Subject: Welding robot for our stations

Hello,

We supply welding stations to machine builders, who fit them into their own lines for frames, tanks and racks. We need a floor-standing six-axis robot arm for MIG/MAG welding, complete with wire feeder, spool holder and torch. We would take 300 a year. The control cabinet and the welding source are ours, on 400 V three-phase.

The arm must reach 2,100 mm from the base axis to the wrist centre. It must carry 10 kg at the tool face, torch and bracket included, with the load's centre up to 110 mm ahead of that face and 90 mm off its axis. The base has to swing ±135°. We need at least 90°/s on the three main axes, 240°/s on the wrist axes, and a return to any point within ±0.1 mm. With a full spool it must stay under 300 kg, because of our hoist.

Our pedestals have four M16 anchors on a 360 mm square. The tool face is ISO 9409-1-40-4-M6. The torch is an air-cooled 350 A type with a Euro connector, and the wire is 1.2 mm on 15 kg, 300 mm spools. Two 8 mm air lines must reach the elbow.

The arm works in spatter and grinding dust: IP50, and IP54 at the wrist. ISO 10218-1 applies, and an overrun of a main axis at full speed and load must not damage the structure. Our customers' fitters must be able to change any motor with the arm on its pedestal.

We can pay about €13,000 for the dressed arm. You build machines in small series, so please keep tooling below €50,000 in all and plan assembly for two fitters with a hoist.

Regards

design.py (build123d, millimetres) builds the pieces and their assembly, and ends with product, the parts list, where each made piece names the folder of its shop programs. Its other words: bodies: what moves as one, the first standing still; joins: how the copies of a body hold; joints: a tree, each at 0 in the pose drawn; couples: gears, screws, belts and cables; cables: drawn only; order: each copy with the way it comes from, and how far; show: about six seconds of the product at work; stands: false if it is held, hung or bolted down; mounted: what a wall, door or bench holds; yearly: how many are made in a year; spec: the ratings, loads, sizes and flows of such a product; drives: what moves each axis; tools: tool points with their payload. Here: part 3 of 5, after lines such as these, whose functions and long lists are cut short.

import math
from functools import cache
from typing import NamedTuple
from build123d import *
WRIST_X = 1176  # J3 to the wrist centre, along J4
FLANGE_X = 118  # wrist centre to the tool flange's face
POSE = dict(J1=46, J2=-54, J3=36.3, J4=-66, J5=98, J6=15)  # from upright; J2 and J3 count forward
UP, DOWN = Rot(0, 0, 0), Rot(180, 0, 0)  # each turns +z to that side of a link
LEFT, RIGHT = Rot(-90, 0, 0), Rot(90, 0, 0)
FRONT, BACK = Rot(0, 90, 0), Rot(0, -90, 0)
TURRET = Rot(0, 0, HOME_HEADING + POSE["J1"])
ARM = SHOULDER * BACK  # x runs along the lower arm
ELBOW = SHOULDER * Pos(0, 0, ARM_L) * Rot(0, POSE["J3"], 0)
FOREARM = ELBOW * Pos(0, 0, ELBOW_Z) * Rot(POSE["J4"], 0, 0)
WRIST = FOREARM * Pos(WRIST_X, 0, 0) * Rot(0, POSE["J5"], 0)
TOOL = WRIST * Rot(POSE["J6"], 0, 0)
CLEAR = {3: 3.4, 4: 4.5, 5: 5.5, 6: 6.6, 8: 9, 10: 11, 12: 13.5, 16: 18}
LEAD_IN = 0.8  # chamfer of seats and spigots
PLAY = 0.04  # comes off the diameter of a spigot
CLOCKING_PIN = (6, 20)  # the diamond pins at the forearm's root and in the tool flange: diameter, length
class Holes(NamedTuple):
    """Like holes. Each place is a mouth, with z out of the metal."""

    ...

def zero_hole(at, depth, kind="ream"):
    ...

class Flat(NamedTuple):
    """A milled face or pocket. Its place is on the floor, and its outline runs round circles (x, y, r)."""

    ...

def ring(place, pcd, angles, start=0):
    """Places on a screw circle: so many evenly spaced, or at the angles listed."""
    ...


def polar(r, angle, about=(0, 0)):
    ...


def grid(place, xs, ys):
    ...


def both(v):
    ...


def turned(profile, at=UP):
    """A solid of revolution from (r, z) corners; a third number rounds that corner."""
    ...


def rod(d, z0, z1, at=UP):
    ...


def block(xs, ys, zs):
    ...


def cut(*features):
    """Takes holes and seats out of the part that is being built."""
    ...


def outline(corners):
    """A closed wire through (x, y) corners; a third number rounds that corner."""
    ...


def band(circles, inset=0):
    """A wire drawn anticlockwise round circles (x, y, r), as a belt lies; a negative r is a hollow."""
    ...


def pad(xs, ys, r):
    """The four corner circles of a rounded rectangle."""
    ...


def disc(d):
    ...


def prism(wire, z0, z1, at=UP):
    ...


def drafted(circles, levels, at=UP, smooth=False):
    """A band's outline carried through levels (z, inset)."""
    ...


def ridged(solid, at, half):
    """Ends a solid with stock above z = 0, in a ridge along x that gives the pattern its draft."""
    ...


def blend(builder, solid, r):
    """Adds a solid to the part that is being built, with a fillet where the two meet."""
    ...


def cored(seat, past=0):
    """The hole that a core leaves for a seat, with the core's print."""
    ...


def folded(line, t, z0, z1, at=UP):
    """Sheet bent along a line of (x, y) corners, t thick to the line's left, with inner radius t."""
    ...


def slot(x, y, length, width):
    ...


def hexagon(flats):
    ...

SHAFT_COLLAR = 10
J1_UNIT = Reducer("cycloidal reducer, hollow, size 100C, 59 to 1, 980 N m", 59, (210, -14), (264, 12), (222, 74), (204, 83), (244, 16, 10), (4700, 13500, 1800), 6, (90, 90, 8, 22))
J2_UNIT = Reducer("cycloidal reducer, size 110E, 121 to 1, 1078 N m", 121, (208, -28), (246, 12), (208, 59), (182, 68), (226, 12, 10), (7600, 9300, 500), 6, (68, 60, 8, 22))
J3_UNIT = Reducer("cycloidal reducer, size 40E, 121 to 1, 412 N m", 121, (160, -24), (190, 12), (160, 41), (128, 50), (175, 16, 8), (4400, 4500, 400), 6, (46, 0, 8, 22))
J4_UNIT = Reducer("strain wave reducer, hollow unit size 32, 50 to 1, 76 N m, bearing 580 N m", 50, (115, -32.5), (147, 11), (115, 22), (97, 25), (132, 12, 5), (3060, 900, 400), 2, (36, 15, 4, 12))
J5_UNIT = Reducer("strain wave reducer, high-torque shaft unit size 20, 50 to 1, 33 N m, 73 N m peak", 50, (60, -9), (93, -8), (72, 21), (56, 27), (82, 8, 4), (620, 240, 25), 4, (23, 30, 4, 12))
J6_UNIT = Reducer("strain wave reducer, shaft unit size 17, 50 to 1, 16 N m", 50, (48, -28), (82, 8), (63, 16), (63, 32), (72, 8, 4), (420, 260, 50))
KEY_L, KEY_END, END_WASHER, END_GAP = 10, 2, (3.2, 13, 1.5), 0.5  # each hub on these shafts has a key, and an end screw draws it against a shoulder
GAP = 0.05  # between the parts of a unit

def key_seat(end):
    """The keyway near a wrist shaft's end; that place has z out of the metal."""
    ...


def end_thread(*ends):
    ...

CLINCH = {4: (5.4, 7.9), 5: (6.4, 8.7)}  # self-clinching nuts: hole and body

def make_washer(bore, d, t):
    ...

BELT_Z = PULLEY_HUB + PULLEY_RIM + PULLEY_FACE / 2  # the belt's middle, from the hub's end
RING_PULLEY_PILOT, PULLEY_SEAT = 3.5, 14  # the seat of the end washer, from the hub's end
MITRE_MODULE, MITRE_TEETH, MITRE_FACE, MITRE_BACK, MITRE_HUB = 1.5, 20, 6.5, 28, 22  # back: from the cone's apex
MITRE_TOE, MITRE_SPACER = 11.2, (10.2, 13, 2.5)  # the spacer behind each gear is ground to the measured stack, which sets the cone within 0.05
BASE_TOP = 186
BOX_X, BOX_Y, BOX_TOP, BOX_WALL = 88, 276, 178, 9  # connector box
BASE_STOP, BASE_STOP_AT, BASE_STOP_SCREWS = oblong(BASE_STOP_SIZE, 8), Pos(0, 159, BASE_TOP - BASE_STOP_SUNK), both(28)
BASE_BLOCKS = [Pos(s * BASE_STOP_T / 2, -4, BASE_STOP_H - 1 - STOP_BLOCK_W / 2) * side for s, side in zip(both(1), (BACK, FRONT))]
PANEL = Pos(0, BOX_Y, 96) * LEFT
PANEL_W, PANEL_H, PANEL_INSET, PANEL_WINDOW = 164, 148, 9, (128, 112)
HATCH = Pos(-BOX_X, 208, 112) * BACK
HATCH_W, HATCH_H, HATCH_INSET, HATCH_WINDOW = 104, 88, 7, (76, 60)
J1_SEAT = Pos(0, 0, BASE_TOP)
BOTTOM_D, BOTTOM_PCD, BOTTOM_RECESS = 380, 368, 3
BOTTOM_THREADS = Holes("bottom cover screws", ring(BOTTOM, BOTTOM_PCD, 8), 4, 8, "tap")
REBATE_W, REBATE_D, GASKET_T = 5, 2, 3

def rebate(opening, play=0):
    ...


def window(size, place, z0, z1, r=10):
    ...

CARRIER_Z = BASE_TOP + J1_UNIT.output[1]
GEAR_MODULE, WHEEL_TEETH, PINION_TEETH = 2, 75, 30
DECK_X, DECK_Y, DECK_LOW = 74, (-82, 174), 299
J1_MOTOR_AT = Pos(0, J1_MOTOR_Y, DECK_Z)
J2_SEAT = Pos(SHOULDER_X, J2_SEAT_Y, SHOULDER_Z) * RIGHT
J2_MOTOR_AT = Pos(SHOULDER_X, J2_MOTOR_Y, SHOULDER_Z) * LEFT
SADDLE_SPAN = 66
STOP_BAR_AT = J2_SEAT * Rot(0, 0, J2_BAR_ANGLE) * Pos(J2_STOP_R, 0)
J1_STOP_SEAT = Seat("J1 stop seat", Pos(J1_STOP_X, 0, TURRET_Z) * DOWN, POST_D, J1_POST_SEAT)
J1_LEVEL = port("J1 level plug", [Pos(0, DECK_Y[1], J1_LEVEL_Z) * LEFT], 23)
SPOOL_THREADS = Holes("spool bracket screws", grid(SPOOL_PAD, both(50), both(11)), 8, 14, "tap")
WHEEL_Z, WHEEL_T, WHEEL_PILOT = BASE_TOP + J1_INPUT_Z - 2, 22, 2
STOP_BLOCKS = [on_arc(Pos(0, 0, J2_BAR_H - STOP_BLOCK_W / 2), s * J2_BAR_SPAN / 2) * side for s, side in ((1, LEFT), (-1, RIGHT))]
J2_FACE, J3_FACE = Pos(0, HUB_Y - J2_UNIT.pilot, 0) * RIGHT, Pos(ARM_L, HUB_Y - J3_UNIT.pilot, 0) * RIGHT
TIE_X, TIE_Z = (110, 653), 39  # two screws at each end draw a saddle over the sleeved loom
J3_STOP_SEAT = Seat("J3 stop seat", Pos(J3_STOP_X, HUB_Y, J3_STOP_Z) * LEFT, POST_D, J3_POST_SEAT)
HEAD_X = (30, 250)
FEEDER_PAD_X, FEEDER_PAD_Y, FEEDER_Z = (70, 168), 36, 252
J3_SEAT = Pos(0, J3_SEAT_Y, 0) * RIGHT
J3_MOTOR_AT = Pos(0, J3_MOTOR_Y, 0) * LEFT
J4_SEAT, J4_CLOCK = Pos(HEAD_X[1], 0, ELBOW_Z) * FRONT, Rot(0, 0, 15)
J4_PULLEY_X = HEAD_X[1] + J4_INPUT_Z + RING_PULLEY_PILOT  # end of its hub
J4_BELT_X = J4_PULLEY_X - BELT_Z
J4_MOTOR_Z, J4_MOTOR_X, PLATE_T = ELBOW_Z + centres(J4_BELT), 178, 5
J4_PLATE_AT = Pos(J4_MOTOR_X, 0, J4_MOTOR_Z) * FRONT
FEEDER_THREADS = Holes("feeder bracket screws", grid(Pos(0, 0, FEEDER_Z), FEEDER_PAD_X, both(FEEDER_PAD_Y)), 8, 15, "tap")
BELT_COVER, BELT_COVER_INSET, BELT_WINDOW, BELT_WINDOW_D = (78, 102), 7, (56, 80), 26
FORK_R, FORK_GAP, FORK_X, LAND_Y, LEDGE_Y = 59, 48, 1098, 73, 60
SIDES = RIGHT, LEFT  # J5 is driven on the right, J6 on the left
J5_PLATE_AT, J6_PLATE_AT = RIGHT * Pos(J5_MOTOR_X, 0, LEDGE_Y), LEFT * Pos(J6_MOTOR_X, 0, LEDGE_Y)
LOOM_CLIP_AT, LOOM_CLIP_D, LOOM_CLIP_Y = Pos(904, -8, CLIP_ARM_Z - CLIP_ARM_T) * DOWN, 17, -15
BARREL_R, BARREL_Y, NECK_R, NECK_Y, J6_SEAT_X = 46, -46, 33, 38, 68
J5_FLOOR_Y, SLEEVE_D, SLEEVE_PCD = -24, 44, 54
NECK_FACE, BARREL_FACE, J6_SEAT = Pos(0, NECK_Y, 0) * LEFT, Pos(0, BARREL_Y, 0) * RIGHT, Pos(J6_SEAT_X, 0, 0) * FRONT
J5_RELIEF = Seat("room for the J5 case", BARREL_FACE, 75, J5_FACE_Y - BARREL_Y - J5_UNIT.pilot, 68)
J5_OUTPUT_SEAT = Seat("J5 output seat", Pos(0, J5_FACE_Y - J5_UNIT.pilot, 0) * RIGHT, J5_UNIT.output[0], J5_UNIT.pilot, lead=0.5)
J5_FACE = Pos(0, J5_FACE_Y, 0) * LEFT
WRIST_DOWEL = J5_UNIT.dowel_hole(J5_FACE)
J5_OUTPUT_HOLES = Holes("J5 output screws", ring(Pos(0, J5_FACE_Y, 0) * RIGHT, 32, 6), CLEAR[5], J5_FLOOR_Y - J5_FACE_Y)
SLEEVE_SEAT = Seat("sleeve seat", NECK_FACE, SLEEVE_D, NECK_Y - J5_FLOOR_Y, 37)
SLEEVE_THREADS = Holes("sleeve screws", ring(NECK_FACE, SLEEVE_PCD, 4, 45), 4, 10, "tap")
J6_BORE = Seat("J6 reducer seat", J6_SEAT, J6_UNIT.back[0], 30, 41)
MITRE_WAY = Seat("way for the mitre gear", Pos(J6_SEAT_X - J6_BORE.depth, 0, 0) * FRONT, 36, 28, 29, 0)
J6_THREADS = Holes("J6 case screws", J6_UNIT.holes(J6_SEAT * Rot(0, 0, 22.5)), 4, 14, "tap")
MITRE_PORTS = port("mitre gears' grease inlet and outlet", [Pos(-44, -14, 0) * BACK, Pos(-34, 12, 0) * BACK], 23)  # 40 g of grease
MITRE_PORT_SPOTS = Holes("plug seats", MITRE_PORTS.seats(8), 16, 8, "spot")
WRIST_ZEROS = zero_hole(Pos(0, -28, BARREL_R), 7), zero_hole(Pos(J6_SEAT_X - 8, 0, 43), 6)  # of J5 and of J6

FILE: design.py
WRIST_FACES = [Flat("barrel face", BARREL_FACE, disc(2 * BARREL_R + 6), 5), Flat("neck face", NECK_FACE, disc(2 * NECK_R + 3), 5), Flat("J6 face", J6_SEAT, disc(92), 6.5)]
WRIST_CUTS = [*WRIST_FACES, J5_RELIEF, J5_OUTPUT_SEAT, J5_OUTPUT_HOLES, SLEEVE_SEAT, SLEEVE_THREADS, J6_BORE, MITRE_WAY, J6_THREADS, WRIST_DOWEL, MITRE_PORT_SPOTS, MITRE_PORTS, *WRIST_ZEROS]


def wrist_outside():
    with BuildPart() as wrist:
        add(turned([(0, BARREL_Y - 6), (BARREL_R, BARREL_Y - 6), (BARREL_R, -4, 22), (NECK_R, 24, 10), (NECK_R, NECK_Y + 6), (0, NECK_Y + 6)], LEFT))
        blend(wrist, turned([(0, 4), (30, 4), (43, 42, 30), (42, J6_SEAT_X + 6), (0, J6_SEAT_X + 6)], FRONT), 3)
    return ridged(ridged(ridged(wrist.part, BARREL_FACE, BARREL_R), NECK_FACE, NECK_R), J6_SEAT * Rot(0, 0, 90), 42)


def wrist_room():
    with BuildPart() as room:
        add([cored(seat) for seat in (J5_RELIEF, SLEEVE_SEAT, J6_BORE, MITRE_WAY)])
    return room.part


def make_wrist_body():
    with BuildPart() as wrist:
        add(wrist_outside())
        cut(*WRIST_CUTS)
    return wrist.part


SUPPORT, SUPPORT_SEAL = (40, 52, 7), (42, 52, 4)  # ball bearing 6808, and its oil seal
CROSS_BEARING, CROSS_BEARING_Y = (10, 22, 6), (MITRE_BACK + MITRE_SPACER[2], 51)  # ball bearings 6900
SEAL_RING = (10, 13, 12.5)  # a hardened ring between the outer one and the pulley, on which the gear chamber's seal runs
SUPPORT_Y, SUPPORT_SEAL_Y, SLEEVE_END = 56, 53, 69
CLIP_D, CLIP_Y = 23, (CROSS_BEARING_Y[1] + CROSS_BEARING[2], CROSS_BEARING_Y[1] + CROSS_BEARING[2] + 1.1)
PULLEY_Y = CLIP_Y[0] + SEAL_RING[2]
SUPPORT_SEAT_R, CROSS_SEAT_R = (SUPPORT[1] + 0.02) / 2, (CROSS_BEARING[1] + 0.01) / 2  # H7
SUPPORT_FIT_R, SEAL_LAND_R = (SUPPORT[0] + 0.01) / 2, SUPPORT_SEAL[0] / 2  # k5, h11
SUPPORT_CLIP_D, SUPPORT_CLIP_Y = 55, (SUPPORT_Y + SUPPORT[2] + 0.2, SUPPORT_Y + SUPPORT[2] + 2.35)
CROSS_SEAL = (SEAL_RING[1] / 2 - 0.2, CROSS_BEARING[1] / 2 + 0.12, 0, 5)
SLEEVE_PROFILE = [(9.5, 29), (SLEEVE_D / 2 - 0.82, 29), (SLEEVE_D / 2 - PLAY / 2, 29.8), (SLEEVE_D / 2 - PLAY / 2, NECK_Y), (NECK_R, NECK_Y), (NECK_R, 45.5), (NECK_R - 0.5, 46), (SEAL_LAND_R, 46), (SEAL_LAND_R, SUPPORT_Y - 1), (SEAL_LAND_R - 0.3, SUPPORT_Y), (SUPPORT_FIT_R, SUPPORT_Y), (SUPPORT_FIT_R, SUPPORT_Y + SUPPORT[2] + 0.5), (19.4, SLEEVE_END), (11.4, SLEEVE_END), (CROSS_SEAT_R, SLEEVE_END - 0.4), (CROSS_SEAT_R, CLIP_Y[1]), (CLIP_D / 2, CLIP_Y[1]), (CLIP_D / 2, CLIP_Y[0]), (CROSS_SEAT_R, CLIP_Y[0]), (CROSS_SEAT_R, CROSS_BEARING_Y[0]), (9.5, CROSS_BEARING_Y[0])]
SLEEVE_HOLES = Holes("screw holes", ring(Pos(0, 0, 46), SLEEVE_PCD, 4, 45), CLEAR[4], 46 - NECK_Y, sink=(8, 4.5))
BEARING_CAP_Y = (FORK_GAP - 0.5, LEDGE_Y + 8)
CAP_SPIGOT_R = J5_UNIT.front[0] / 2 - 0.2  # the cap floats, so that its bearing centres it on the wrist before it is screwed tight
CAP_LIP_R, CAP_SEAL_R = 24.5, (SUPPORT_SEAL[1] - 0.02) / 2
BEARING_CAP_PROFILE = [
    (26.5, BEARING_CAP_Y[0]), (CAP_SPIGOT_R - LEAD_IN, BEARING_CAP_Y[0]), (CAP_SPIGOT_R, BEARING_CAP_Y[0] + LEAD_IN), (CAP_SPIGOT_R, LEDGE_Y), (46.5, LEDGE_Y), (46.5, BEARING_CAP_Y[1] - 0.5), (46, BEARING_CAP_Y[1]),
    (26.5, BEARING_CAP_Y[1]), (SUPPORT_SEAT_R, BEARING_CAP_Y[1] - 0.5), (SUPPORT_SEAT_R, SUPPORT_CLIP_Y[1]), (SUPPORT_CLIP_D / 2, SUPPORT_CLIP_Y[1]), (SUPPORT_CLIP_D / 2, SUPPORT_CLIP_Y[0]), (SUPPORT_SEAT_R, SUPPORT_CLIP_Y[0]),
    (SUPPORT_SEAT_R, SUPPORT_Y - 0.2), (CAP_LIP_R, SUPPORT_Y - 0.2), (CAP_LIP_R, SUPPORT_SEAL_Y), (CAP_SEAL_R, SUPPORT_SEAL_Y), (CAP_SEAL_R, BEARING_CAP_Y[0] + 0.5),
]
BEARING_CAP_HOLES = Holes("screw holes", J5_UNIT.holes(Pos(0, 0, BEARING_CAP_Y[1])), CLEAR[4], BEARING_CAP_Y[1] - LEDGE_Y)
CROSS_Y = (MITRE_TOE + END_GAP, PULLEY_Y + PULLEY_SEAT - END_GAP)  # each end stops short of its washer
CROSS_STEPS = CROSS_BEARING_Y[0] + CROSS_BEARING[2], CROSS_BEARING_Y[1]
CROSS_END_R, CROSS_FIT_R = 4.99, 5.003  # g6 under the gear and the pulley, k5 in the bearings
CROSS_PROFILE = [(0, CROSS_Y[0]), (4.5, CROSS_Y[0]), (CROSS_END_R, CROSS_Y[0] + 0.5), (CROSS_END_R, MITRE_BACK + 1), (CROSS_FIT_R, CROSS_BEARING_Y[0]), (CROSS_FIT_R, CROSS_STEPS[0]), (6.5, CROSS_STEPS[0]), (6.5, CROSS_STEPS[1]), (CROSS_FIT_R, CROSS_STEPS[1]), (CROSS_FIT_R, CLIP_Y[0]), (CROSS_END_R, CLIP_Y[0] + 1.5), (CROSS_END_R, CROSS_Y[1] - 0.5), (4.5, CROSS_Y[1]), (0, CROSS_Y[1])]
CROSS_ENDS = Pos(0, 0, CROSS_Y[0]) * DOWN, Pos(0, 0, CROSS_Y[1])
CROSS_KEYWAYS, CROSS_THREADS = [key_seat(end) for end in CROSS_ENDS], end_thread(*CROSS_ENDS)
J5_INPUT_Z, J6_INPUT_Z = (LEDGE_Y - PULLEY_Y, LEDGE_Y - CROSS_Y[1]), (CROSS_BEARING_Y[0] - J6_SEAT_X, CROSS_Y[0] - J6_SEAT_X)  # shoulder and end of the two input shafts


def make_wrist_sleeve():
    with BuildPart() as sleeve:
        add(turned(SLEEVE_PROFILE))
        cut(SLEEVE_HOLES)
    return sleeve.part


def make_bearing_cap():
    with BuildPart() as cap:
        add(turned(BEARING_CAP_PROFILE))
        cut(BEARING_CAP_HOLES)
    return cap.part

def make_cross_shaft():
    with BuildPart() as shaft:
        add(turned(CROSS_PROFILE))
        cut(*CROSS_KEYWAYS, CROSS_THREADS)
    return shaft.part


def make_ring(size, outer):
    bore, d, width = size
    part = bore + 0.32 * (d - bore)
    return make_washer(part + 0.1, d, width) if outer else make_washer(bore, part, width)


def make_circlip(bore, d, t):
    """DIN 472."""
    with BuildPart() as clip:
        add(make_washer(bore, d, t))
        add(block((0, d), both(2), (0, t)), mode=Mode.SUBTRACT)
    return clip.part


# The tool face is ISO 9409-1-40-4-M6: spigot 50 h8, register 25 H7, dowel 6 H7.
J6_FACE_X = J6_SEAT_X + J6_UNIT.output[1]
SPIGOT_X, TOOL_PCD = FLANGE_X - 6, 40
FLANGE_PROFILE = [(0, J6_FACE_X), (31.5, J6_FACE_X), (31.5, J6_FACE_X - 2), (33.5, J6_FACE_X - 2), (33.5, SPIGOT_X - 0.5), (33, SPIGOT_X), (24.99, SPIGOT_X), (24.99, FLANGE_X - 1), (24, FLANGE_X), (13.3, FLANGE_X), (12.5, FLANGE_X - 0.8), (12.5, SPIGOT_X), (0, SPIGOT_X)]
FLANGE_HOLES = Holes("J6 output screws", ring(Pos(0, 0, SPIGOT_X), 57, 8, 22.5), CLEAR[3], SPIGOT_X - J6_FACE_X, sink=(6, 5))
TOOL_THREADS = Holes("tool screws", ring(Pos(0, 0, FLANGE_X), TOOL_PCD, 4, 45), 6, FLANGE_X - J6_FACE_X, "tap through")
TOOL_DOWEL = Holes("tool dowel", [Pos(0, TOOL_PCD / 2, FLANGE_X)], CLOCKING_PIN[0], CLOCKING_PIN[1] / 2, "ream")
FLANGE_ZERO = zero_hole(Pos(-33.5, 0, (J6_FACE_X + SPIGOT_X) / 2) * BACK, 4)


def make_tool_flange():
    with BuildPart() as flange:
        add(turned(FLANGE_PROFILE))
        cut(FLANGE_HOLES, TOOL_THREADS, TOOL_DOWEL, FLANGE_ZERO)
    return flange.part


# ---------------------------------------------------------------- torch and its bracket, along the J6 axis (x)
ADAPTER_X, FOOT_T, TORCH_Z, TORCH_D = (SPIGOT_X + 0.5, 136), 12, 144, 40
FOOT_X = ADAPTER_X[1] + FOOT_T
BAR_Z, CLAMP_X, CLAMP_Y, CLAMP_GAP, EAR_T = (104, 118), (214, 250), 33, 1, 8
ADAPTER_PROFILE = [(0, FLANGE_X), (25, FLANGE_X), (25, ADAPTER_X[0] + 0.5), (25.5, ADAPTER_X[0]), (32, ADAPTER_X[0]), (32, ADAPTER_X[1] - 0.5), (31.5, ADAPTER_X[1]), (0, ADAPTER_X[1])]
ADAPTER_HOLES = Holes("tool screws", ring(Pos(0, 0, ADAPTER_X[1]), TOOL_PCD, 4, 45), CLEAR[6], ADAPTER_X[1] - FLANGE_X, sink=(11, 7))
ADAPTER_THREADS = Holes("foot screws", ring(Pos(0, 0, ADAPTER_X[1]), 42, 2), 6, 12, "tap")
ADAPTER_PIN = Holes("centre dowel", [Pos(0, 0, ADAPTER_X[1])], 6, 9, "ream")
ADAPTER_DOWEL = Holes("tool dowel", [TOOL_DOWEL.at[0] * DOWN], TOOL_DOWEL.d, TOOL_DOWEL.depth, "ream")
FOOT_OUTLINE = [(-BAR_Z[1] + 2, -17, 2), (12, 0, 19), (-BAR_Z[1] + 2, 17, 2)]
FOOT_HOLES = Holes("foot screws", ring(Pos(0, 0, FOOT_T), 42, 2), CLEAR[6], FOOT_T)
FOOT_PIN = Holes("centre dowel", [Pos(0, 0, FOOT_T)], 6, FOOT_T, "ream through")
FOOT_BAR_HOLES = Holes("bar screws", grid(Pos(0, 0, FOOT_T), [-sum(BAR_Z) / 2], both(10)), CLEAR[6], FOOT_T)
BAR_OUTLINE = [(FOOT_X, -19), (CLAMP_X[0] - 14, -19, 10), (CLAMP_X[0], -CLAMP_Y, 4), (CLAMP_X[1], -CLAMP_Y, 2), (CLAMP_X[1], CLAMP_Y, 2), (CLAMP_X[0], CLAMP_Y, 4), (CLAMP_X[0] - 14, 19, 10), (FOOT_X, 19)]
CLAMP_L = CLAMP_X[1] - CLAMP_X[0]
CLAMP_MID = sum(CLAMP_X) / 2
BAR_END_THREADS = Holes("bar screws", [Pos(FOOT_X, y, sum(BAR_Z) / 2) * BACK for y in both(10)], 6, 15, "tap")
CLAMP_SCREWS = both(10), both(26)
BAR_HOLES = Holes("seat screws", grid(Pos(CLAMP_MID, 0, BAR_Z[0]) * DOWN, *CLAMP_SCREWS), CLEAR[5], BAR_Z[1] - BAR_Z[0])
SEAT_H = TORCH_Z - BAR_Z[1]  # seat and cap each stop CLAMP_GAP short of the torch's axis
SEAT_SECTION = [(-CLAMP_Y, CLAMP_GAP), (CLAMP_Y, CLAMP_GAP), (CLAMP_Y, SEAT_H), (-CLAMP_Y, SEAT_H)]
CAP_TOP, CLAMP_END = 25, Plane.YZ.offset(-CLAMP_L / 2).location
CAP_SECTION = [(s * y, z) for s in both(1) for y, z in [(CLAMP_Y, CLAMP_GAP), (CLAMP_Y, CLAMP_GAP + EAR_T + 2), (12, CAP_TOP)][::s]]
SEAT_THREADS = Holes("clamp and seat screws", grid(Pos(0, 0, SEAT_H), *CLAMP_SCREWS), 5, SEAT_H - CLAMP_GAP, "tap through")
EAR_HOLES = Holes("clamp screws", grid(Pos(0, 0, CAP_TOP), *CLAMP_SCREWS), CLEAR[5], CAP_TOP - CLAMP_GAP, sink=(10, CAP_TOP - CLAMP_GAP - EAR_T))


def make_torch_adapter():
    with BuildPart() as adapter:
        add(turned(ADAPTER_PROFILE))
        cut(ADAPTER_HOLES, ADAPTER_THREADS, ADAPTER_PIN, ADAPTER_DOWEL)
    return adapter.part


def make_torch_foot():
    with BuildPart() as foot:
        add(prism(band(FOOT_OUTLINE), 0, FOOT_T))
        cut(FOOT_HOLES, FOOT_PIN, FOOT_BAR_HOLES)
    return foot.part


def make_torch_bar():
    with BuildPart() as bar:
        add(prism(outline(BAR_OUTLINE), *BAR_Z))
        cut(BAR_END_THREADS, BAR_HOLES)
    return bar.part


def clamp_half(section, holes):
    with BuildPart() as half:
        add(prism(outline(section), 0, CLAMP_L, CLAMP_END))
        add(rod(TORCH_D, *both(CLAMP_L), FRONT), mode=Mode.SUBTRACT)
        cut(holes)
    return half.part


def make_torch_seat():
    return clamp_half(SEAT_SECTION, SEAT_THREADS)


def make_torch_cap():
    return clamp_half(CAP_SECTION, EAR_HOLES)


TORCH = "air-cooled robot MIG torch 350 A with shock sensor and insulated mount"
TORCH_AXIS = Pos(0, 0, TORCH_Z) * FRONT
NECK_X, NECK_BEND_X, NECK_BEND_R, NECK_ANGLE, NECK_RUN, NECK_D = 404, 434, 75, 36, 62, 18
NECK_END = Pos(NECK_BEND_R, 0, NECK_BEND_X) * Rot(0, NECK_ANGLE, 0) * Pos(-NECK_BEND_R, 0, NECK_RUN)
LINER_R, TIP_Z = 2.5, 92


def torch_part(*corners):
    with BuildPart() as part:
        add(turned([(LINER_R, corners[0][1]), *corners, (LINER_R, corners[-1][1])]))
    return part.part


def make_torch_sleeve():
    return torch_part((21, 150), (23, 152), (23, 190), (20, 196))


def make_torch_barrel():
    return torch_part((19, 196), (TORCH_D / 2, 197), (TORCH_D / 2, 271), (19, 272))


def make_torch_body():
    with BuildPart() as sensor:
        add(prism(outline([polar(22, 22.5 + 45 * k) for k in range(8)]), 272, 335))
        add(block((-30, -10), (-6, 22), (276, 326)))  # switch housing
        add([block((-31.5, -30), (-4, 20), (279, 323)), *(rod(4, 31.5, 33, Pos(0, y, z) * BACK) for y in (0, 16) for z in (283, 319))])  # its cover and screws
        add(rod(2 * LINER_R, 272, 335), mode=Mode.SUBTRACT)
    return sensor.part


def make_torch_boot():
    return torch_part((21, 335), (22, 337), (22, 343), (21, 344), (22, 345), (22, 352), (20, 354), (20, 364), (18, 366), (17, 378))


def make_boot_band():
    with BuildPart() as clip:
        add([rod(41.6, 355, 363), rod(7, -7, 7, Pos(0, -23, 359) * FRONT)])
        add(rod(40, 354, 364), mode=Mode.SUBTRACT)
    return clip.part


NECK_SCREW = Holes("clamping screw", [Pos(19, -18, 391) * RIGHT], 6, 13, "tap through")


def make_neck_clamp():
    with BuildPart() as clamp:
        add(prism(outline([(-14, -10, 4), (-7, -18, 2), (26, -18, 2), (26, -4, 2), (14, 13, 4), (-8, 15, 6), (-15, 6, 4)]), 378, NECK_X))
        cut(NECK_SCREW)
        add(rod(2 * LINER_R, 378, NECK_X), mode=Mode.SUBTRACT)
    return clamp.part


def make_torch_neck():
    section = Face(Wire.make_circle(NECK_D / 2), [Wire.make_circle(LINER_R)])
    with BuildPart() as neck:
        add(Solid.extrude(section.moved(Pos(0, 0, NECK_X)), (0, 0, NECK_BEND_X - NECK_X)))
        add(Solid.revolve(section.moved(Pos(0, 0, NECK_BEND_X)), NECK_ANGLE, Axis((NECK_BEND_R, 0, NECK_BEND_X), (0, 1, 0))))
        add(Solid.extrude(section, (0, 0, -NECK_RUN)).moved(NECK_END))
        add(turned([(LINER_R, -8), (NECK_D / 2 + 0.6, -8), (NECK_D / 2 + 0.6, 0), (LINER_R, 0)], NECK_END))  # ferrule
    return neck.part


def make_diffuser():
    with BuildPart() as diffuser:
        add(torch_part((9, 0), (10, 6), (10, 22), (6, 22), (6, 44)))
        add([rod(2.5, 0, 7, Rot(0, 0, 90 * k) * Pos(0, 0, 41.5) * FRONT) for k in range(4)], mode=Mode.SUBTRACT)  # gas ports into the nozzle
        add(prism(hexagon(4), 7, 11, Rot(0, 0, 160) * Pos(0, 0, 12) * FRONT), mode=Mode.SUBTRACT)  # socket of its set screw
    return diffuser.part


def make_nozzle():
    with BuildPart() as nozzle:
        add(turned([(6, 22), (10, 22), (10, 46), (10.8, 47), (10.8, 60), (10, 61), (10, 68), (8.3, 80), (7, 80), (8.5, 66), (8.5, 40), (6, 40)]))
        add([rod(1.2, 46, 61, p) for p in ring(UP, 21.8, 24)], mode=Mode.SUBTRACT)  # knurl
    return nozzle.part


def make_contact_tip():
    with BuildPart() as tip:
        add(turned([(0, 44), (4, 44), (4, 70), (2, 78), (0.6, 78), (0.6, TIP_Z), (0, TIP_Z)]))  # with the wire's stick-out
    return tip.part


# ---------------------------------------------------------------- wire feeder, in the elbow's coordinates
FEEDER_X, FEEDER_Y, FEEDER_LOW, FEEDER_TOP, FEEDER_CHAMFER = (-64, 189), 88, 298, 530, (41, 34)
SHEET_T, BRACKET_T = 1.5, 4
TRAY_Y, TRAY_Z, TRAY_SKIRT = 83.5, FEEDER_LOW + 2, 267
BRACKET_X, BRACKET_TOP = (-45, 200), 290
FLANGE_Y, PANEL_FLANGE = FEEDER_Y - SHEET_T, 20
SIDE_SCREWS_X, SIDE_SCREWS_Z = (18, 172), 278
ALONG_X = Plane.YZ.location  # a section (y, z) carried along x
HOOD_LINE = [(FEEDER_Y, FEEDER_LOW), (FEEDER_Y, FEEDER_TOP - FEEDER_CHAMFER[1]), (FEEDER_Y - FEEDER_CHAMFER[0], FEEDER_TOP), (FEEDER_CHAMFER[0] - FEEDER_Y, FEEDER_TOP), (-FEEDER_Y, FEEDER_TOP - FEEDER_CHAMFER[1]), (-FEEDER_Y, FEEDER_LOW)]
TRAY_LINE = [(TRAY_Y, TRAY_SKIRT), (TRAY_Y, TRAY_Z), (-TRAY_Y, TRAY_Z), (-TRAY_Y, TRAY_SKIRT)]
BRACKET_Y = TRAY_Y - SHEET_T
BRACKET_LINE = [(-BRACKET_Y, BRACKET_TOP), (-BRACKET_Y, FEEDER_Z), (BRACKET_Y, FEEDER_Z), (BRACKET_Y, BRACKET_TOP)]
PANEL_LINE = [(-PANEL_FLANGE, -FLANGE_Y), (0, -FLANGE_Y), (0, FLANGE_Y), (-PANEL_FLANGE, FLANGE_Y)]
FRONT_PANEL, REAR_PANEL = Pos(FEEDER_X[1], 0, 0), Pos(FEEDER_X[0], 0, 0) * Rot(0, 0, 180)
HOOD_SCREW_X, HOOD_SCREW_Z = 12, (312, 372, 478)
WIRE_Y, WIRE_Z = 50, 372
FITTING_HOLE = 16.5
BUTTONS = [(-58, 368), (-58, 334)]  # wire inching and gas test
BLANK_PLUG = (-66, 470)
REAR_FITTINGS = dict(gas=(62, 468), air=(62, 345), control=(22, 400), current=(-6, 336), wire=(-WIRE_Y, WIRE_Z), sensor=(-62, 326))  # in the rear panel's y, z
EURO_SPAN = 64
FEED_SCREWS = grid(Pos(0, 0, TRAY_Z), (45, 125), (-6, 24))


def on_sides(xs, y, zs):
    return [Pos(x, s * y, z) * side for s, side in zip(both(1), SIDES) for x in xs for z in zs]


def on_panel(y, z):
    return Pos(0, y, z) * FRONT


HOOD_HOLES = Holes("hood screws", on_sides((FEEDER_X[0] + HOOD_SCREW_X, FEEDER_X[1] - HOOD_SCREW_X), FEEDER_Y, HOOD_SCREW_Z), 4, SHEET_T)
PANEL_PILOTS = Holes("hood screws", on_sides([-HOOD_SCREW_X], FLANGE_Y, HOOD_SCREW_Z), 2.7, SHEET_T)
TRAY_HOLES = Holes("side screws", on_sides(SIDE_SCREWS_X, TRAY_Y, [SIDE_SCREWS_Z]), 7, SHEET_T)
FEED_HOLES = Holes("feed unit screws", FEED_SCREWS, CLEAR[5], SHEET_T)
BRACKET_HOLES = Holes("pad screws", [p * Pos(0, 0, BRACKET_T) for p in FEEDER_THREADS.at], CLEAR[8], BRACKET_T)
BRACKET_SIDE_HOLES = Holes("side screws", on_sides(SIDE_SCREWS_X, BRACKET_Y, [SIDE_SCREWS_Z]), CLEAR[6], BRACKET_T)
ARM_SCREWS = [(-32, SIDE_SCREWS_Z), (-8, SIDE_SCREWS_Z)]
TRAY_ARM_HOLES, BRACKET_ARM_HOLES = (Holes("bundle arm screws", [Pos(x, -y, z) * RIGHT for x, z in ARM_SCREWS], CLEAR[6], t) for y, t in ((TRAY_Y, SHEET_T), (BRACKET_Y, BRACKET_T)))
RAIL_SLOT = slot(82, SIDE_SCREWS_Z, 86, 7)  # through both sides of tray and bracket
EURO_HOLES = Holes("torch socket nuts", [on_panel(WIRE_Y, WIRE_Z + z) for z in both(EURO_SPAN / 2)], CLINCH[5][0], SHEET_T)
DOOR_AT, DOOR_SIZE, DOOR_WINDOW = Pos(75, FEEDER_Y, 400) * LEFT, (186, 150), (150, 130)  # for threading the wire and changing rolls
DOOR_NUT_HOLES = Holes("door nuts", grid(DOOR_AT, both(84), [0]), CLINCH[4][0], SHEET_T)


def make_feeder_door():
    with BuildPart() as door:
        add(window(DOOR_SIZE, UP, 0, SHEET_T, 8))
        cut(Holes("screw holes", [DOOR_AT.inverse() * p * Pos(0, 0, SHEET_T) for p in DOOR_NUT_HOLES.at], CLEAR[4], SHEET_T))
    return door.part


def make_feeder_hood():
    with BuildPart() as hood:
        add(folded(HOOD_LINE, SHEET_T, *FEEDER_X, ALONG_X))
        add(window(DOOR_WINDOW, DOOR_AT, -SHEET_T, 0), mode=Mode.SUBTRACT)
        cut(HOOD_HOLES, DOOR_NUT_HOLES)
    return hood.part


# The notches beside the panels' gables are filled with sealant once the hood is on
HOOD_SEAL_Y, HOOD_SEAL_H = 76, 6
HOOD_SEALS = [Pos(sum(FEEDER_X) / 2, 0, TRAY_Z) * side for side in (UP, Rot(0, 0, 180))]


def make_hood_seal():
    """Foam strip on the tray's edge, drawn as the hood and the panels' flanges squeeze it."""
    end, inside = (FEEDER_X[1] - FEEDER_X[0]) / 2 - SHEET_T, FLANGE_Y - SHEET_T
    notch = end + SHEET_T - PANEL_FLANGE
    with BuildPart() as seal:
        add(prism(outline([(-end, HOOD_SEAL_Y), (end, HOOD_SEAL_Y), (end, inside, 2), (notch, inside), (notch, FLANGE_Y), (-notch, FLANGE_Y), (-notch, inside), (-end, inside, 2)]), 0, HOOD_SEAL_H))
    return seal.part


def make_feeder_tray():
    with BuildPart() as tray:
        add(folded(TRAY_LINE, SHEET_T, FEEDER_X[0] + SHEET_T, FEEDER_X[1] - SHEET_T, ALONG_X))
        add(prism(RAIL_SLOT, *both(FEEDER_Y), RIGHT), mode=Mode.SUBTRACT)
        cut(TRAY_HOLES, TRAY_ARM_HOLES, FEED_HOLES)
    return tray.part


def end_panel(*holes):
    y, shoulder, top = FLANGE_Y - 2 * SHEET_T - 1, FEEDER_TOP - FEEDER_CHAMFER[1] - 6, FEEDER_TOP - SHEET_T - 0.3
    gable = [(-y, shoulder), (y, shoulder), (y, shoulder + 8.3), (FEEDER_Y - FEEDER_CHAMFER[0] - 0.9, top), (FEEDER_CHAMFER[0] - FEEDER_Y + 0.9, top), (-y, shoulder + 8.3)]
    with BuildPart() as panel:
        add(folded(PANEL_LINE, SHEET_T, FEEDER_LOW, shoulder))
        add(prism(outline(gable), -SHEET_T, 0, ALONG_X))
        cut(PANEL_PILOTS, *holes)
    return panel.part


def make_front_panel():
    return end_panel(EURO_HOLES, Holes("torch socket", [on_panel(WIRE_Y, WIRE_Z)], 42, SHEET_T), Holes("buttons and blank plug", [on_panel(*p) for p in (*BUTTONS, BLANK_PLUG)], FITTING_HOLE, SHEET_T))


def make_rear_panel():
    return end_panel(Holes("fittings", [on_panel(*p) for p in REAR_FITTINGS.values()], FITTING_HOLE, SHEET_T))


def make_feeder_bracket():
    with BuildPart() as bracket:
        add(folded(BRACKET_LINE, BRACKET_T, *BRACKET_X, ALONG_X))
        add(prism(RAIL_SLOT, *both(FEEDER_Y), RIGHT), mode=Mode.SUBTRACT)
        cut(BRACKET_HOLES, BRACKET_SIDE_HOLES, BRACKET_ARM_HOLES)
    return bracket.part


LIP_Y, LIP_H = BRACKET_Y - BRACKET_T, 15
LIP_AT = Pos(BRACKET_X[1] - BRACKET_T, 0, FEEDER_Z + BRACKET_T) * ALONG_X


def make_bracket_lip():
    """Welded across the bracket's front."""
    with BuildPart() as lip:
        add(prism(outline([(-LIP_Y, 0, BRACKET_T), (LIP_Y, 0, BRACKET_T), (LIP_Y, LIP_H), (-LIP_Y, LIP_H)]), 0, BRACKET_T))
    return lip.part


BUNDLE_ARM_T = 6
BUNDLE_ARM_AT = Pos(0, BRACKET_T + BUNDLE_ARM_T - BRACKET_Y, 0) * RIGHT  # outline in x, z
BUNDLE_ARM = [(4, 260.5, 3), (4, 297, 3), (-75, 297, 20), (-190, 311, 3), (-224, 255, 3), (-112, 239, 3), (-104, 260.5, 8)]
BUNDLE_CLAMP = Pos(-166, 272, 0) * Rot(0, 0, -17) * DOWN
BUNDLE_ARM_THREADS = Holes("bracket screws", [Pos(x, z) * DOWN for x, z in ARM_SCREWS], 6, BUNDLE_ARM_T, "tap through")
BUNDLE_THREADS = Holes("clamp screws", grid(BUNDLE_CLAMP, both(SADDLE_SPAN / 2), [0]), 6, BUNDLE_ARM_T, "tap through")
SADDLE_T, SADDLE_W, SADDLE_H, SADDLE_L = 2, 20, 44, 18
SADDLE_LINE, HARNESS_SADDLE_LINE, ARM_SADDLE_LINE = ([(-foot, 0), (-w, 0), (-w, h), (w, h), (w, 0), (foot, 0)] for foot, w, h in ((41, SADDLE_W, SADDLE_H), (41, 18, 36), (TIE_Z + 7, 19, 34)))
SADDLE_HOLES = Holes("screw holes", grid(Pos(0, 0, SADDLE_T), both(SADDLE_SPAN / 2), [0]), CLEAR[6], SADDLE_T)
SADDLE_NUT_HOLES = Holes("saddle nuts", grid(Pos(0, 0, SADDLE_T), both(TIE_Z), [0]), CLINCH[5][0], SADDLE_T)


def make_bundle_arm():
    with BuildPart() as arm:
        add(prism(outline(BUNDLE_ARM), 0, BUNDLE_ARM_T))
        add(prism(slot(0, 0, 12, 7), 0, BUNDLE_ARM_T, Pos(-168, 265) * Rot(0, 0, -45)), mode=Mode.SUBTRACT)
        cut(BUNDLE_ARM_THREADS, BUNDLE_THREADS, Holes("spare holes", [Pos(*p, BUNDLE_ARM_T) for p in ((-176, 297), (-112, 273))], 7, BUNDLE_ARM_T))
    return arm.part


@cache
def make_saddle():
    return saddle_along(SADDLE_LINE)


def make_harness_clamp():
    return saddle_along(HARNESS_SADDLE_LINE)


def make_arm_saddle():
    return saddle_along(ARM_SADDLE_LINE, SADDLE_NUT_HOLES)


def saddle_along(line, holes=SADDLE_HOLES):
    with BuildPart() as saddle:
        add(folded(line, SADDLE_T, *both(SADDLE_L / 2), RIGHT))
        cut(holes)
    return saddle.part


FEED_UNIT = "four-roll wire feed unit with sprung pressure arms, gearbox and motor 42 V 4 A, on an insulating foot"
WIRE_D, ROLL_D, ROLL_GROOVE, ROLL_PINCH, FEED_X, FEED_PINION_D = 1.2, 30, 0.6, 0.02, 85, 16
ROLL_Z = ROLL_D / 2 - ROLL_GROOVE + WIRE_D / math.sqrt(2) - ROLL_PINCH  # the flanks of the 90 degree grooves bite into the wire
FEED_ROLLS = [Pos(FEED_X + x, WIRE_Y, WIRE_Z + z) * LEFT for x in both((ROLL_D + FEED_PINION_D) / 2) for z in both(ROLL_Z)]
FEED_PINION_AT = Pos(FEED_X, WIRE_Y, WIRE_Z - ROLL_Z) * LEFT  # it drives the lower rolls, and these the upper ones
FEED_THREADS = Holes("foot threads", [p * DOWN for p in FEED_SCREWS], 5, 10, "tap through")


def make_feed_unit():
    """The springs in its two knobs hold the arms, and the upper rolls on them, down on the wire.."""
    with BuildPart() as unit:
        add(block((35, 135), (-16, 34), (TRAY_Z, TRAY_Z + 10)))
        add(prism(band(pad((28, 142), (TRAY_Z + 8, WIRE_Z + 44), 8)), -42, -28, RIGHT))
        add([rod(70, -14, 28, Pos(FEED_X, 0, WIRE_Z - ROLL_Z) * LEFT), rod(58, 0, 120, Pos(FEED_X, 4, WIRE_Z - ROLL_Z))])  # gearbox and motor
        add([block((x - 6, x + 6), (42, 58), (WIRE_Z - 8, WIRE_Z + 8)) for x in (34, 136)])  # wire guides
        add([rod(14, 0, 34, Pos(x, 35, WIRE_Z + 44)) for x in (42, 128)])  # pressure knobs
        add([prism(band([(0, 0, 9), (side * 20, -20, 6)]), -8, -6 - GAP, p) for side, p in zip(both(1), FEED_ROLLS[1::2])])  # pressure arms
        add([turned([(0, -8), (7, -8), (7, -6 - GAP), (5 - PLAY, -6 - GAP), (5 - PLAY, 6 + GAP), (7, 6 + GAP), (7, 8), (0, 8)], p) for p in FEED_ROLLS])
        add([rod(8 + 2 * GAP, -30, 0, FEED_PINION_AT), rod(20 + 2 * GAP, -40 - GAP, -30 + GAP, FEED_PINION_AT)], mode=Mode.SUBTRACT)
        add(rod(5.2, 20, 150, Pos(0, WIRE_Y, WIRE_Z) * FRONT), mode=Mode.SUBTRACT)
        cut(FEED_THREADS)
    return unit.part


@cache
def make_feed_roll():
    r = ROLL_D / 2
    with BuildPart() as roll:
        add(turned([(5, -6), (r, -6), (r, -ROLL_GROOVE), (r - ROLL_GROOVE, 0), (r, ROLL_GROOVE), (r, 6), (5, 6)]))
    return roll.part


def make_feed_pinion():
    with BuildPart() as pinion:
        add([rod(FEED_PINION_D - 2 * GAP, -7, 6), rod(8, -30, -7), rod(20, -40, -30)])
    return pinion.part


EURO_FLANGE_HOLES = Holes("flange holes", grid(Pos(0, 0, 8), both(EURO_SPAN / 2), [0]), CLEAR[5], 8)
HANDLE_SCREW = Holes("handle screw", [Pos(0, -20, 82) * RIGHT], 2.7, 12, sink=(8, 1))


def make_torch_socket():
    """Euro central connector with the torch cable's plug in it."""
    with BuildPart() as socket:
        add(prism(band([(-EURO_SPAN / 2, 0, 9), (0, -1, 29), (EURO_SPAN / 2, 0, 9), (0, 1, 29)]), 0, 8))
        add(turned([(LINER_R, -45), (8, -45), (8, -22), (20, -22), (20, 8), (26, 8), (26, 30), (23, 32), (22, 70), (20, 72), (20, 92), (LINER_R, 92)]))
        add(rod(2 * LINER_R, -45, 92), mode=Mode.SUBTRACT)
        cut(EURO_FLANGE_HOLES, HANDLE_SCREW)
    return socket.part


NUT_T = 5


@cache
def make_fitting(head, length, bore, tail=18):
    """A panel part with an M16 x 1.5 shank; its collar bears on z = 0."""
    with BuildPart() as fitting:
        add(prism(hexagon(19), 0, 4))
        add(turned([(0, -tail), (7.3, -tail), (8, 0.7 - tail), (8, 4), (head / 2, 4), (head / 2, length - 1), (head / 2 - 1, length), (0, length)]) if head != 16 else rod(16, -tail, length))
        if bore:
            add(rod(bore, -tail, length), mode=Mode.SUBTRACT)
    return fitting.part


def make_blank_plug():
    with BuildPart() as plug:
        add(turned([(0, -6), (FITTING_HOLE / 2 - 0.6, -6), (FITTING_HOLE / 2 + 0.3, -SHEET_T - 0.5), (FITTING_HOLE / 2, -SHEET_T), (FITTING_HOLE / 2, 0), (10, 0), (10, 2, 1.5), (0, 2)]))
    return plug.part


def make_gas_valve():
    """Its threaded inlet passes the rear panel from inside.."""
    with BuildPart() as valve:
        add([block(both(13), both(13), (-30, 0)), rod(16, 0, 12), rod(9, 12, 34), rod(9, -44, -30), rod(26, 13, 48, Pos(0, 0, -15) * FRONT)])
        add(rod(5, -44, 34), mode=Mode.SUBTRACT)
    return valve.part


# ---------------------------------------------------------------- spool case on the turret
SPOOL_X, SPOOL_Z, SPOOL_Y, SPOOL_R, CASE_T, CASE_WALL = -92, 522, 230, 157, 118, 2.5
SPOOL_SEAT, SPOOL_W = 7, 103
SPOOL_BRACKET_T, SHELF_Z, CASE_BOSS = 6, 378, 3
UPRIGHT_Y = SPOOL_Y - CASE_BOSS - SPOOL_BRACKET_T
SPOOL_AT = Pos(SPOOL_X, SPOOL_Y, SPOOL_Z) * LEFT  # lid and spool come off away from the turret
SPOOL_LINE = [(DECK_Y[1], 262), (DECK_Y[1], SHELF_Z + SPOOL_BRACKET_T), (UPRIGHT_Y, SHELF_Z + SPOOL_BRACKET_T), (UPRIGHT_Y, SPOOL_Z + 26)]
SPOOL_BRACKET_X = (SPOOL_X - 45, 64)
CASE_NOSE, CASE_NOSE_ANGLE = 240, 184
CASE = [(0, 0, SPOOL_R), (*polar(CASE_NOSE, CASE_NOSE_ANGLE), 20)]
CASE_THREADS = Holes("hub threads", ring(DOWN * Pos(0, 0, CASE_BOSS), 32, 3, -90), 8, 18, "tap through")
LID_THREAD = Holes("lid screw", [Pos(0, 0, CASE_T - CASE_WALL)], 8, 18, "tap through")
SPOOL_HOLES = Holes("case screws", [SPOOL_AT * p * Pos(0, 0, SPOOL_BRACKET_T) for p in CASE_THREADS.at], CLEAR[8], SPOOL_BRACKET_T)
SPOOL_FOOT_HOLES = Holes("pad screws", [p * Pos(0, 0, SPOOL_BRACKET_T) for p in SPOOL_THREADS.at], CLEAR[8], SPOOL_BRACKET_T)
SPOOL_CASE = "wire spool case for 300 mm spools, with braked hub and brass inserts"
OUTLET_AT = Pos(0, 0, CASE_T / 2) * Rot(0, 0, CASE_NOSE_ANGLE) * FRONT * Pos(0, 0, CASE_NOSE)
OUTLET_L = 36
LATCH_AT = Rot(0, 0, -48) * Pos(SPOOL_R, 0, CASE_T / 2) * FRONT
COUPLING_AT = Pos(-98, DECK_Y[1] + SPOOL_BRACKET_T, 305) * LEFT * Rot(0, 0, 260)  # it points back and a little down
COUPLING_THREADS = Holes("clamp screws", grid(COUPLING_AT, both(SADDLE_SPAN / 2), [0]), 6, SPOOL_BRACKET_T, "tap through")
COUPLING_L = 70


def make_coupling():
    with BuildPart() as coupling:
        add(window((2 * SADDLE_W - 1, SADDLE_H), Pos(0, 0, SADDLE_H / 2) * RIGHT, *both(COUPLING_L / 2), 5))
        add([window((2 * SADDLE_W + 6, SADDLE_H + 3), Pos(0, 0, SADDLE_H / 2 + 1.5) * RIGHT, z, z + 6, 6) for z in (-SADDLE_L / 2 - 6.2, SADDLE_L / 2 + 0.2)])  # collars on each side of the clamp
    return coupling.part


def make_spool_bracket():
    with BuildPart() as bracket:
        add(folded(SPOOL_LINE[::-1], SPOOL_BRACKET_T, *SPOOL_BRACKET_X, ALONG_X))
        add(prism(outline([(SPOOL_BRACKET_X[1], SHELF_Z + 30), (SPOOL_BRACKET_X[1], 600), (SPOOL_X + 45, 600), (SPOOL_X + 45, 500)]), -SPOOL_Y, 5 - UPRIGHT_Y, RIGHT), mode=Mode.SUBTRACT)
        cut(Holes("way to the grease plug", J1_LEVEL.seats(SPOOL_BRACKET_T), 18, SPOOL_BRACKET_T), SPOOL_HOLES, SPOOL_FOOT_HOLES, COUPLING_THREADS)
    return bracket.part


def case_shell(at):
    with BuildPart() as shell:
        add(drafted(CASE, [(0, 8), (2, 4), (7, 2), (CASE_T / 2 - 4, 0.5), (CASE_T / 2 - 3.5, 0), (CASE_T / 2, 0)], at))
        add(drafted(CASE, [(CASE_WALL, 9), (8, 4.5), (CASE_T / 2, 3)], at), mode=Mode.SUBTRACT)
        add(rod(14, 0, 25, OUTLET_AT), mode=Mode.SUBTRACT)  # the liner's outlet
    return shell.part


def make_case_back():
    with BuildPart() as back:
        add(case_shell(UP))
        add([rod(76, -CASE_BOSS, SPOOL_SEAT), rod(50, SPOOL_SEAT, CASE_T - CASE_WALL)])
        add([turned([(r - 2, 1), (r + 2, 1), (r + 1, -1.2), (r - 1, -1.2)]) for r in (84, 102, 120, 141)])
        cut(CASE_THREADS, LID_THREAD)
    return back.part


def make_case_lid():
    with BuildPart() as lid:
        add(case_shell(UP).mirror(Plane.XY.offset(CASE_T / 2)))
        add([block(both(42), (y - 3, y + 3), (0.2, 9)).moved(LATCH_AT) for y in both(19)])  # the latch, hinged to the lid
        add([block((x - 6, x + 6), both(19), (z, 12)).moved(LATCH_AT) for x, z in ((-30, -2.5), (0, 0.2), (24, 0.2))])
        cut(Holes("lid screw", [Pos(0, 0, CASE_T)], CLEAR[8], CASE_WALL))
    return lid.part


def make_wire_outlet():
    """It lies in the nose, between the two halves of the case."""
    with BuildPart() as outlet:
        add(turned([(LINER_R, 11), (9, 11), (9, 13.5), (7, 13.5), (7, 20), (10, 20), (10, 26), (7, 28), (7, OUTLET_L), (LINER_R, OUTLET_L)]))
    return outlet.part


@cache
def make_thumb_screw(m, length, d, h):
    """DIN 653."""
    with BuildPart() as screw:
        add(turned([(0, -length), (m / 2, -length), (m / 2, 0), (d / 2, 0), (d / 2, h, 1), (0, h)]))
    return screw.part


def make_wire_spool():
    """A 15 kg spool, EN ISO 544 S 300.."""
    a, b = SPOOL_SEAT, SPOOL_SEAT + SPOOL_W
    with BuildPart() as spool:
        add(turned([(25.25, a), (150, a), (150, a + 4), (136, a + 4), (136, b - 4), (150, b - 4), (150, b), (25.25, b), (25.25, b - 4), (105, b - 4), (105, b - 8), (28, b - 8), (28, a + 4), (25.25, a + 4)]))
    return spool.part


# ---------------------------------------------------------------- connector plate and batteries
PANEL_T, HATCH_T = 5, 2
PANEL_TOP = PANEL * Pos(0, 0, PANEL_T)
HAN_CUT, HAN_HOLES, HAN_PITCH = (35, 66), (32, 83), 70  # size 10 B bulkhead housings; their hoods are 57 wide over the levers
HANS = [Pos(-16, y) * Rot(0, 0, 90) for y in both(HAN_PITCH / 2)[::-1]]  # power below, encoders above
AIR_INLETS = grid(Pos(0, 0, PANEL_T), [49], both(20))
HAN_THREADS = Holes("connector screws", [p for han in HANS for p in grid(han * Pos(0, 0, PANEL_T), both(HAN_HOLES[0] / 2), both(HAN_HOLES[1] / 2))], 4, PANEL_T, "tap through")
EARTH_THREAD = Holes("earth screw", [Pos(49, 46, 0) * DOWN], 5, PANEL_T, "tap through")
LOOM_X, LOOM_Y, LOOM_Z, LOOM_BRACKET_T, LOOM_NECK = -30, 185, PANEL.position.Z, 3, 11
LOOM_BRACKET_LINE = [(LOOM_X, LOOM_Y - 12), (LOOM_X, BOX_Y), (LOOM_X - 32, BOX_Y)]
LOOM_CLAMP_AT = Pos(LOOM_X, LOOM_Y, LOOM_Z) * FRONT
LOOM_CLAMP_THREADS = Holes("clamp screws", grid(LOOM_CLAMP_AT, both(SADDLE_SPAN / 2), [0]), 6, LOOM_BRACKET_T, "tap through")
LOOM_BRACKET_THREADS = Holes("loom bracket screws", grid(DOWN, (LOOM_X - 15, LOOM_X - 26), [0]), 5, PANEL_T, "tap through")
LOOM_BRACKET_HOLES = Holes("screw holes", [PANEL * p for p in LOOM_BRACKET_THREADS.seats(LOOM_BRACKET_T)], CLEAR[5], LOOM_BRACKET_T)
BOARD_SIZE, BOARD_T, STANDOFF_L, STANDOFF_HOLE = (72, 56), 1.6, 8, 4.2
BOARD_CORNER, BOARD_PLUG, CELL_Y = 6, (0, 22.5), 9
CELL_PEGS = [Pos(23.25 * s, y - 6 * s, BOARD_T) for y in both(CELL_Y) for s in both(1)]  # of the two AA holders
BOARD_HOLES = [(x, y) for x in both(32) for y in both(24)]
STANDOFF_HOLES = Holes("standoffs", [Pos(*p, HATCH_T) for p in BOARD_HOLES], STANDOFF_HOLE, HATCH_T, "ream through")


def lid(size, t, inset):
    with BuildPart() as plate:
        add(window(size, UP, 0, t, 6))
        cut(Holes("screw holes", grid(Pos(0, 0, t), both(size[0] / 2 - inset), both(size[1] / 2 - inset)), CLEAR[5], t))
    return plate.part


def make_bottom_cover():
    with BuildPart() as cover:
        add(rod(BOTTOM_D, 0, SHEET_T))
        cut(Holes("screw holes", ring(Pos(0, 0, SHEET_T), BOTTOM_PCD, len(BOTTOM_THREADS.at)), CLEAR[4], SHEET_T))
    return cover.part


def make_connector_plate():
    with BuildPart() as plate:
        add(lid((PANEL_W, PANEL_H), PANEL_T, PANEL_INSET))
        add([window(HAN_CUT, han, 0, PANEL_T, 2) for han in HANS], mode=Mode.SUBTRACT)
        cut(HAN_THREADS, EARTH_THREAD, LOOM_BRACKET_THREADS, Holes("air inlets", AIR_INLETS, FITTING_HOLE, PANEL_T))
    return plate.part


def make_loom_bracket():
    half = [(LOOM_Y + 12, 42, 3), (LOOM_Y + 12, LOOM_NECK, 6), (BOX_Y + 1, LOOM_NECK)]
    with BuildPart() as bracket:
        add(folded(LOOM_BRACKET_LINE, LOOM_BRACKET_T, LOOM_Z - 50, LOOM_Z + 50))
        add(prism(outline([(LOOM_Y - 11, -42, 3), *((y, -z, *r) for y, z, *r in half), *half[::-1], (LOOM_Y - 11, 42, 3)]), -100, 0, Pos(0, 0, LOOM_Z) * ALONG_X), mode=Mode.INTERSECT)
        cut(LOOM_CLAMP_THREADS, LOOM_BRACKET_HOLES)
    return bracket.part


def make_belt_cover():
    return lid(BELT_COVER, HATCH_T, BELT_COVER_INSET)


def make_battery_cover():
    with BuildPart() as cover:
        add(lid((HATCH_W, HATCH_H), HATCH_T, HATCH_INSET))
        cut(STANDOFF_HOLES)
    return cover.part


def gasket(opening):
    with BuildPart() as seal:
        add(prism(band(rebate(opening, 0.3)), 0, GASKET_T))
        add(window(opening, UP, 0, GASKET_T), mode=Mode.SUBTRACT)
    return seal.part


def make_panel_gasket():
    return gasket(PANEL_WINDOW)


def make_hatch_gasket():
    return gasket(HATCH_WINDOW)


def make_battery_board():
    with BuildPart() as board:
        add(window(BOARD_SIZE, UP, 0, BOARD_T, BOARD_CORNER))
        cut(Holes("screw holes", [Pos(*p, BOARD_T) for p in BOARD_HOLES], 3.2, BOARD_T), Holes("pegs", CELL_PEGS, 2.64, BOARD_T))
    return board.part


@cache
def make_standoff():
    with BuildPart() as standoff:
        add(make_washer(3, STANDOFF_HOLE, STANDOFF_L))
    return standoff.part


@cache
def make_connector():
    with BuildPart() as housing:
        add(window((43, 93), UP, 0, 4, 4))
        add(window((39, 72), UP, 4, 29, 5))
        add(window((34, 62), UP, -14, 0, 2))
        add(window((34, 64), UP, 14, 29, 3), mode=Mode.SUBTRACT)
        add([rod(6, 19, 23, Pos(0, y, 20) * side) for y in both(22) for side in (FRONT, BACK)])  # studs for the plug's levers
        add([rod(2.5, 14, 24, p) for p in grid(UP, (-10, 0, 10), range(-24, 25, 8))])
        cut(Holes("screw holes", grid(Pos(0, 0, 4), both(HAN_HOLES[0] / 2), both(HAN_HOLES[1] / 2)), CLEAR[4], 4))
    return housing.part


# A pin beside a pilot only clocks. Its head is relieved toward the pilot's axis and away from it, and bears on two narrow lands,
# so that it goes in when the two distances differ by 0.1; the pilot's play takes 0.02 more.
# Both its holes are blind and half its length deep, so that their points shut it in
DIAMOND_LAND, DIAMOND_WAIST = 0.2, 0.7  # shares of the diameter
SHANK_PRESS = 0.01  # n6 in a reamed H7 hole


def make_dowel(d=6, length=18):
    with BuildPart() as dowel:
        Cylinder(d / 2, length, align=(Align.CENTER, Align.CENTER, Align.MIN))
        chamfer(dowel.edges().filter_by(GeomType.CIRCLE), 0.1 * d)
    return dowel.part


@cache
def make_diamond_pin(d, length):
    """The round shank lies below z = 0 and the head above; x points away from the pilot's axis."""
    r, head, half, lead, land = (d + SHANK_PRESS) / 2, (d - PLAY) / 2, length / 2, max(0.1 * d, 0.5), DIAMOND_LAND * d / 2
    with BuildPart() as pin:
        add(turned([(0, -half), (r - lead, -half), (r, lead - half), (r, 0), (head, 0), (head, half - lead), (head - lead, half), (0, half)]))
        relief = outline([(land, -r), (d, -r), (d, r), (land, r), (DIAMOND_WAIST * r, 0)])
        add([prism(relief, 0, half, Rot(0, 0, a)) for a in (0, 180)], mode=Mode.SUBTRACT)
    return pin.part

# ---------------------------------------------------------------- places of the drives
J1_AT, J2_AT, J3_AT, J4_AT = J1_SEAT, TURRET * J2_SEAT, ELBOW * J3_SEAT, ELBOW * J4_SEAT
J5_AT, J6_AT = FOREARM * Pos(WRIST_X, -LEDGE_Y, 0) * LEFT, WRIST * J6_SEAT * Rot(0, 0, 22.5)
M1_AT = TURRET * J1_MOTOR_AT * DOWN
M2_AT = TURRET * J2_MOTOR_AT * DOWN * Rot(0, 0, 90)
M3_AT = ELBOW * J3_MOTOR_AT * DOWN * Rot(0, 0, -90)
M4_AT = ELBOW * J4_PLATE_AT
M5_AT, M6_AT = FOREARM * J5_PLATE_AT, FOREARM * J6_PLATE_AT
PINION_AT = M1_AT * Pos(0, 0, SHAFT_COLLAR)
WHEEL_AT = TURRET * Pos(0, 0, WHEEL_Z) * Rot(0, 0, 90 + 180 / WHEEL_TEETH * (1 + PINION_TEETH / 2 % 2))
J1_INPUT_AT = WHEEL_AT * Pos(0, 0, BASE_TOP - WHEEL_Z)
RING_PULLEY_AT = J4_AT * Pos(0, 0, J4_PULLEY_X - HEAD_X[1]) * DOWN
M4_PULLEY_AT = M4_AT * Pos(0, 0, J4_BELT_X - BELT_Z - J4_MOTOR_X)
M5_PULLEY_AT, M6_PULLEY_AT = (m * Pos(0, 0, PULLEY_Y - LEDGE_Y) for m in (M5_AT, M6_AT))
J5_INPUT_AT = J5_AT * Rot(0, 0, 180)
J5_PULLEY_AT = J5_INPUT_AT * Pos(0, 0, LEDGE_Y - PULLEY_Y) * DOWN
CROSS_AT = FOREARM * Pos(WRIST_X, 0, 0) * LEFT * Rot(0, 0, 180 - (180 - POSE["J5"]) % (360 / MITRE_TEETH))  # clocked into mesh
J6_PULLEY_AT = CROSS_AT * Pos(0, 0, PULLEY_Y)
J6_MITRE_AT = WRIST * FRONT
J6_INPUT_AT = J6_MITRE_AT * Pos(0, 0, J6_SEAT_X)
J5_AXIS = WRIST * LEFT  # z runs along J5 from the wrist centre
CHEEK_AXIS = FOREARM * Pos(WRIST_X, 0, 0) * LEFT
FLANGE_AT = TOOL * FRONT
FOOT_AT = FLANGE_AT * Pos(0, 0, ADAPTER_X[1])
CLAMP_HALVES = [TOOL * Pos(CLAMP_MID, 0, TORCH_Z) * side for side in (DOWN, UP)]
TORCH_AT = TOOL * TORCH_AXIS
COLLAR_AT = FOREARM * Pos(HEAD_X[1], 0, 0) * FRONT
COVERS = [FOREARM * side * Pos(0, 0, LAND_Y) for side in SIDES]
BOARD_AT = HATCH * Pos(0, 0, HATCH_T - STANDOFF_L) * DOWN
J1_STOP_AT, J3_STOP_AT = TURRET * J1_STOP_SEAT.at, ARM * J3_STOP_SEAT.at
BAR_AT, CLIP_AT = TURRET * STOP_BAR_AT, FOREARM * LOOM_CLIP_AT
BUFFERS, BASE_BUFFERS = [BAR_AT * p for p in STOP_BLOCKS], [BASE_STOP_AT * p for p in BASE_BLOCKS]
OUTPUT_FACES = {J1_UNIT: TURRET * Pos(0, 0, CARRIER_Z), J2_UNIT: ARM * J2_FACE, J3_UNIT: ARM * J3_FACE, J4_UNIT: COLLAR_AT * Pos(0, 0, J4_UNIT.output[1]), J5_UNIT: WRIST * J5_FACE}
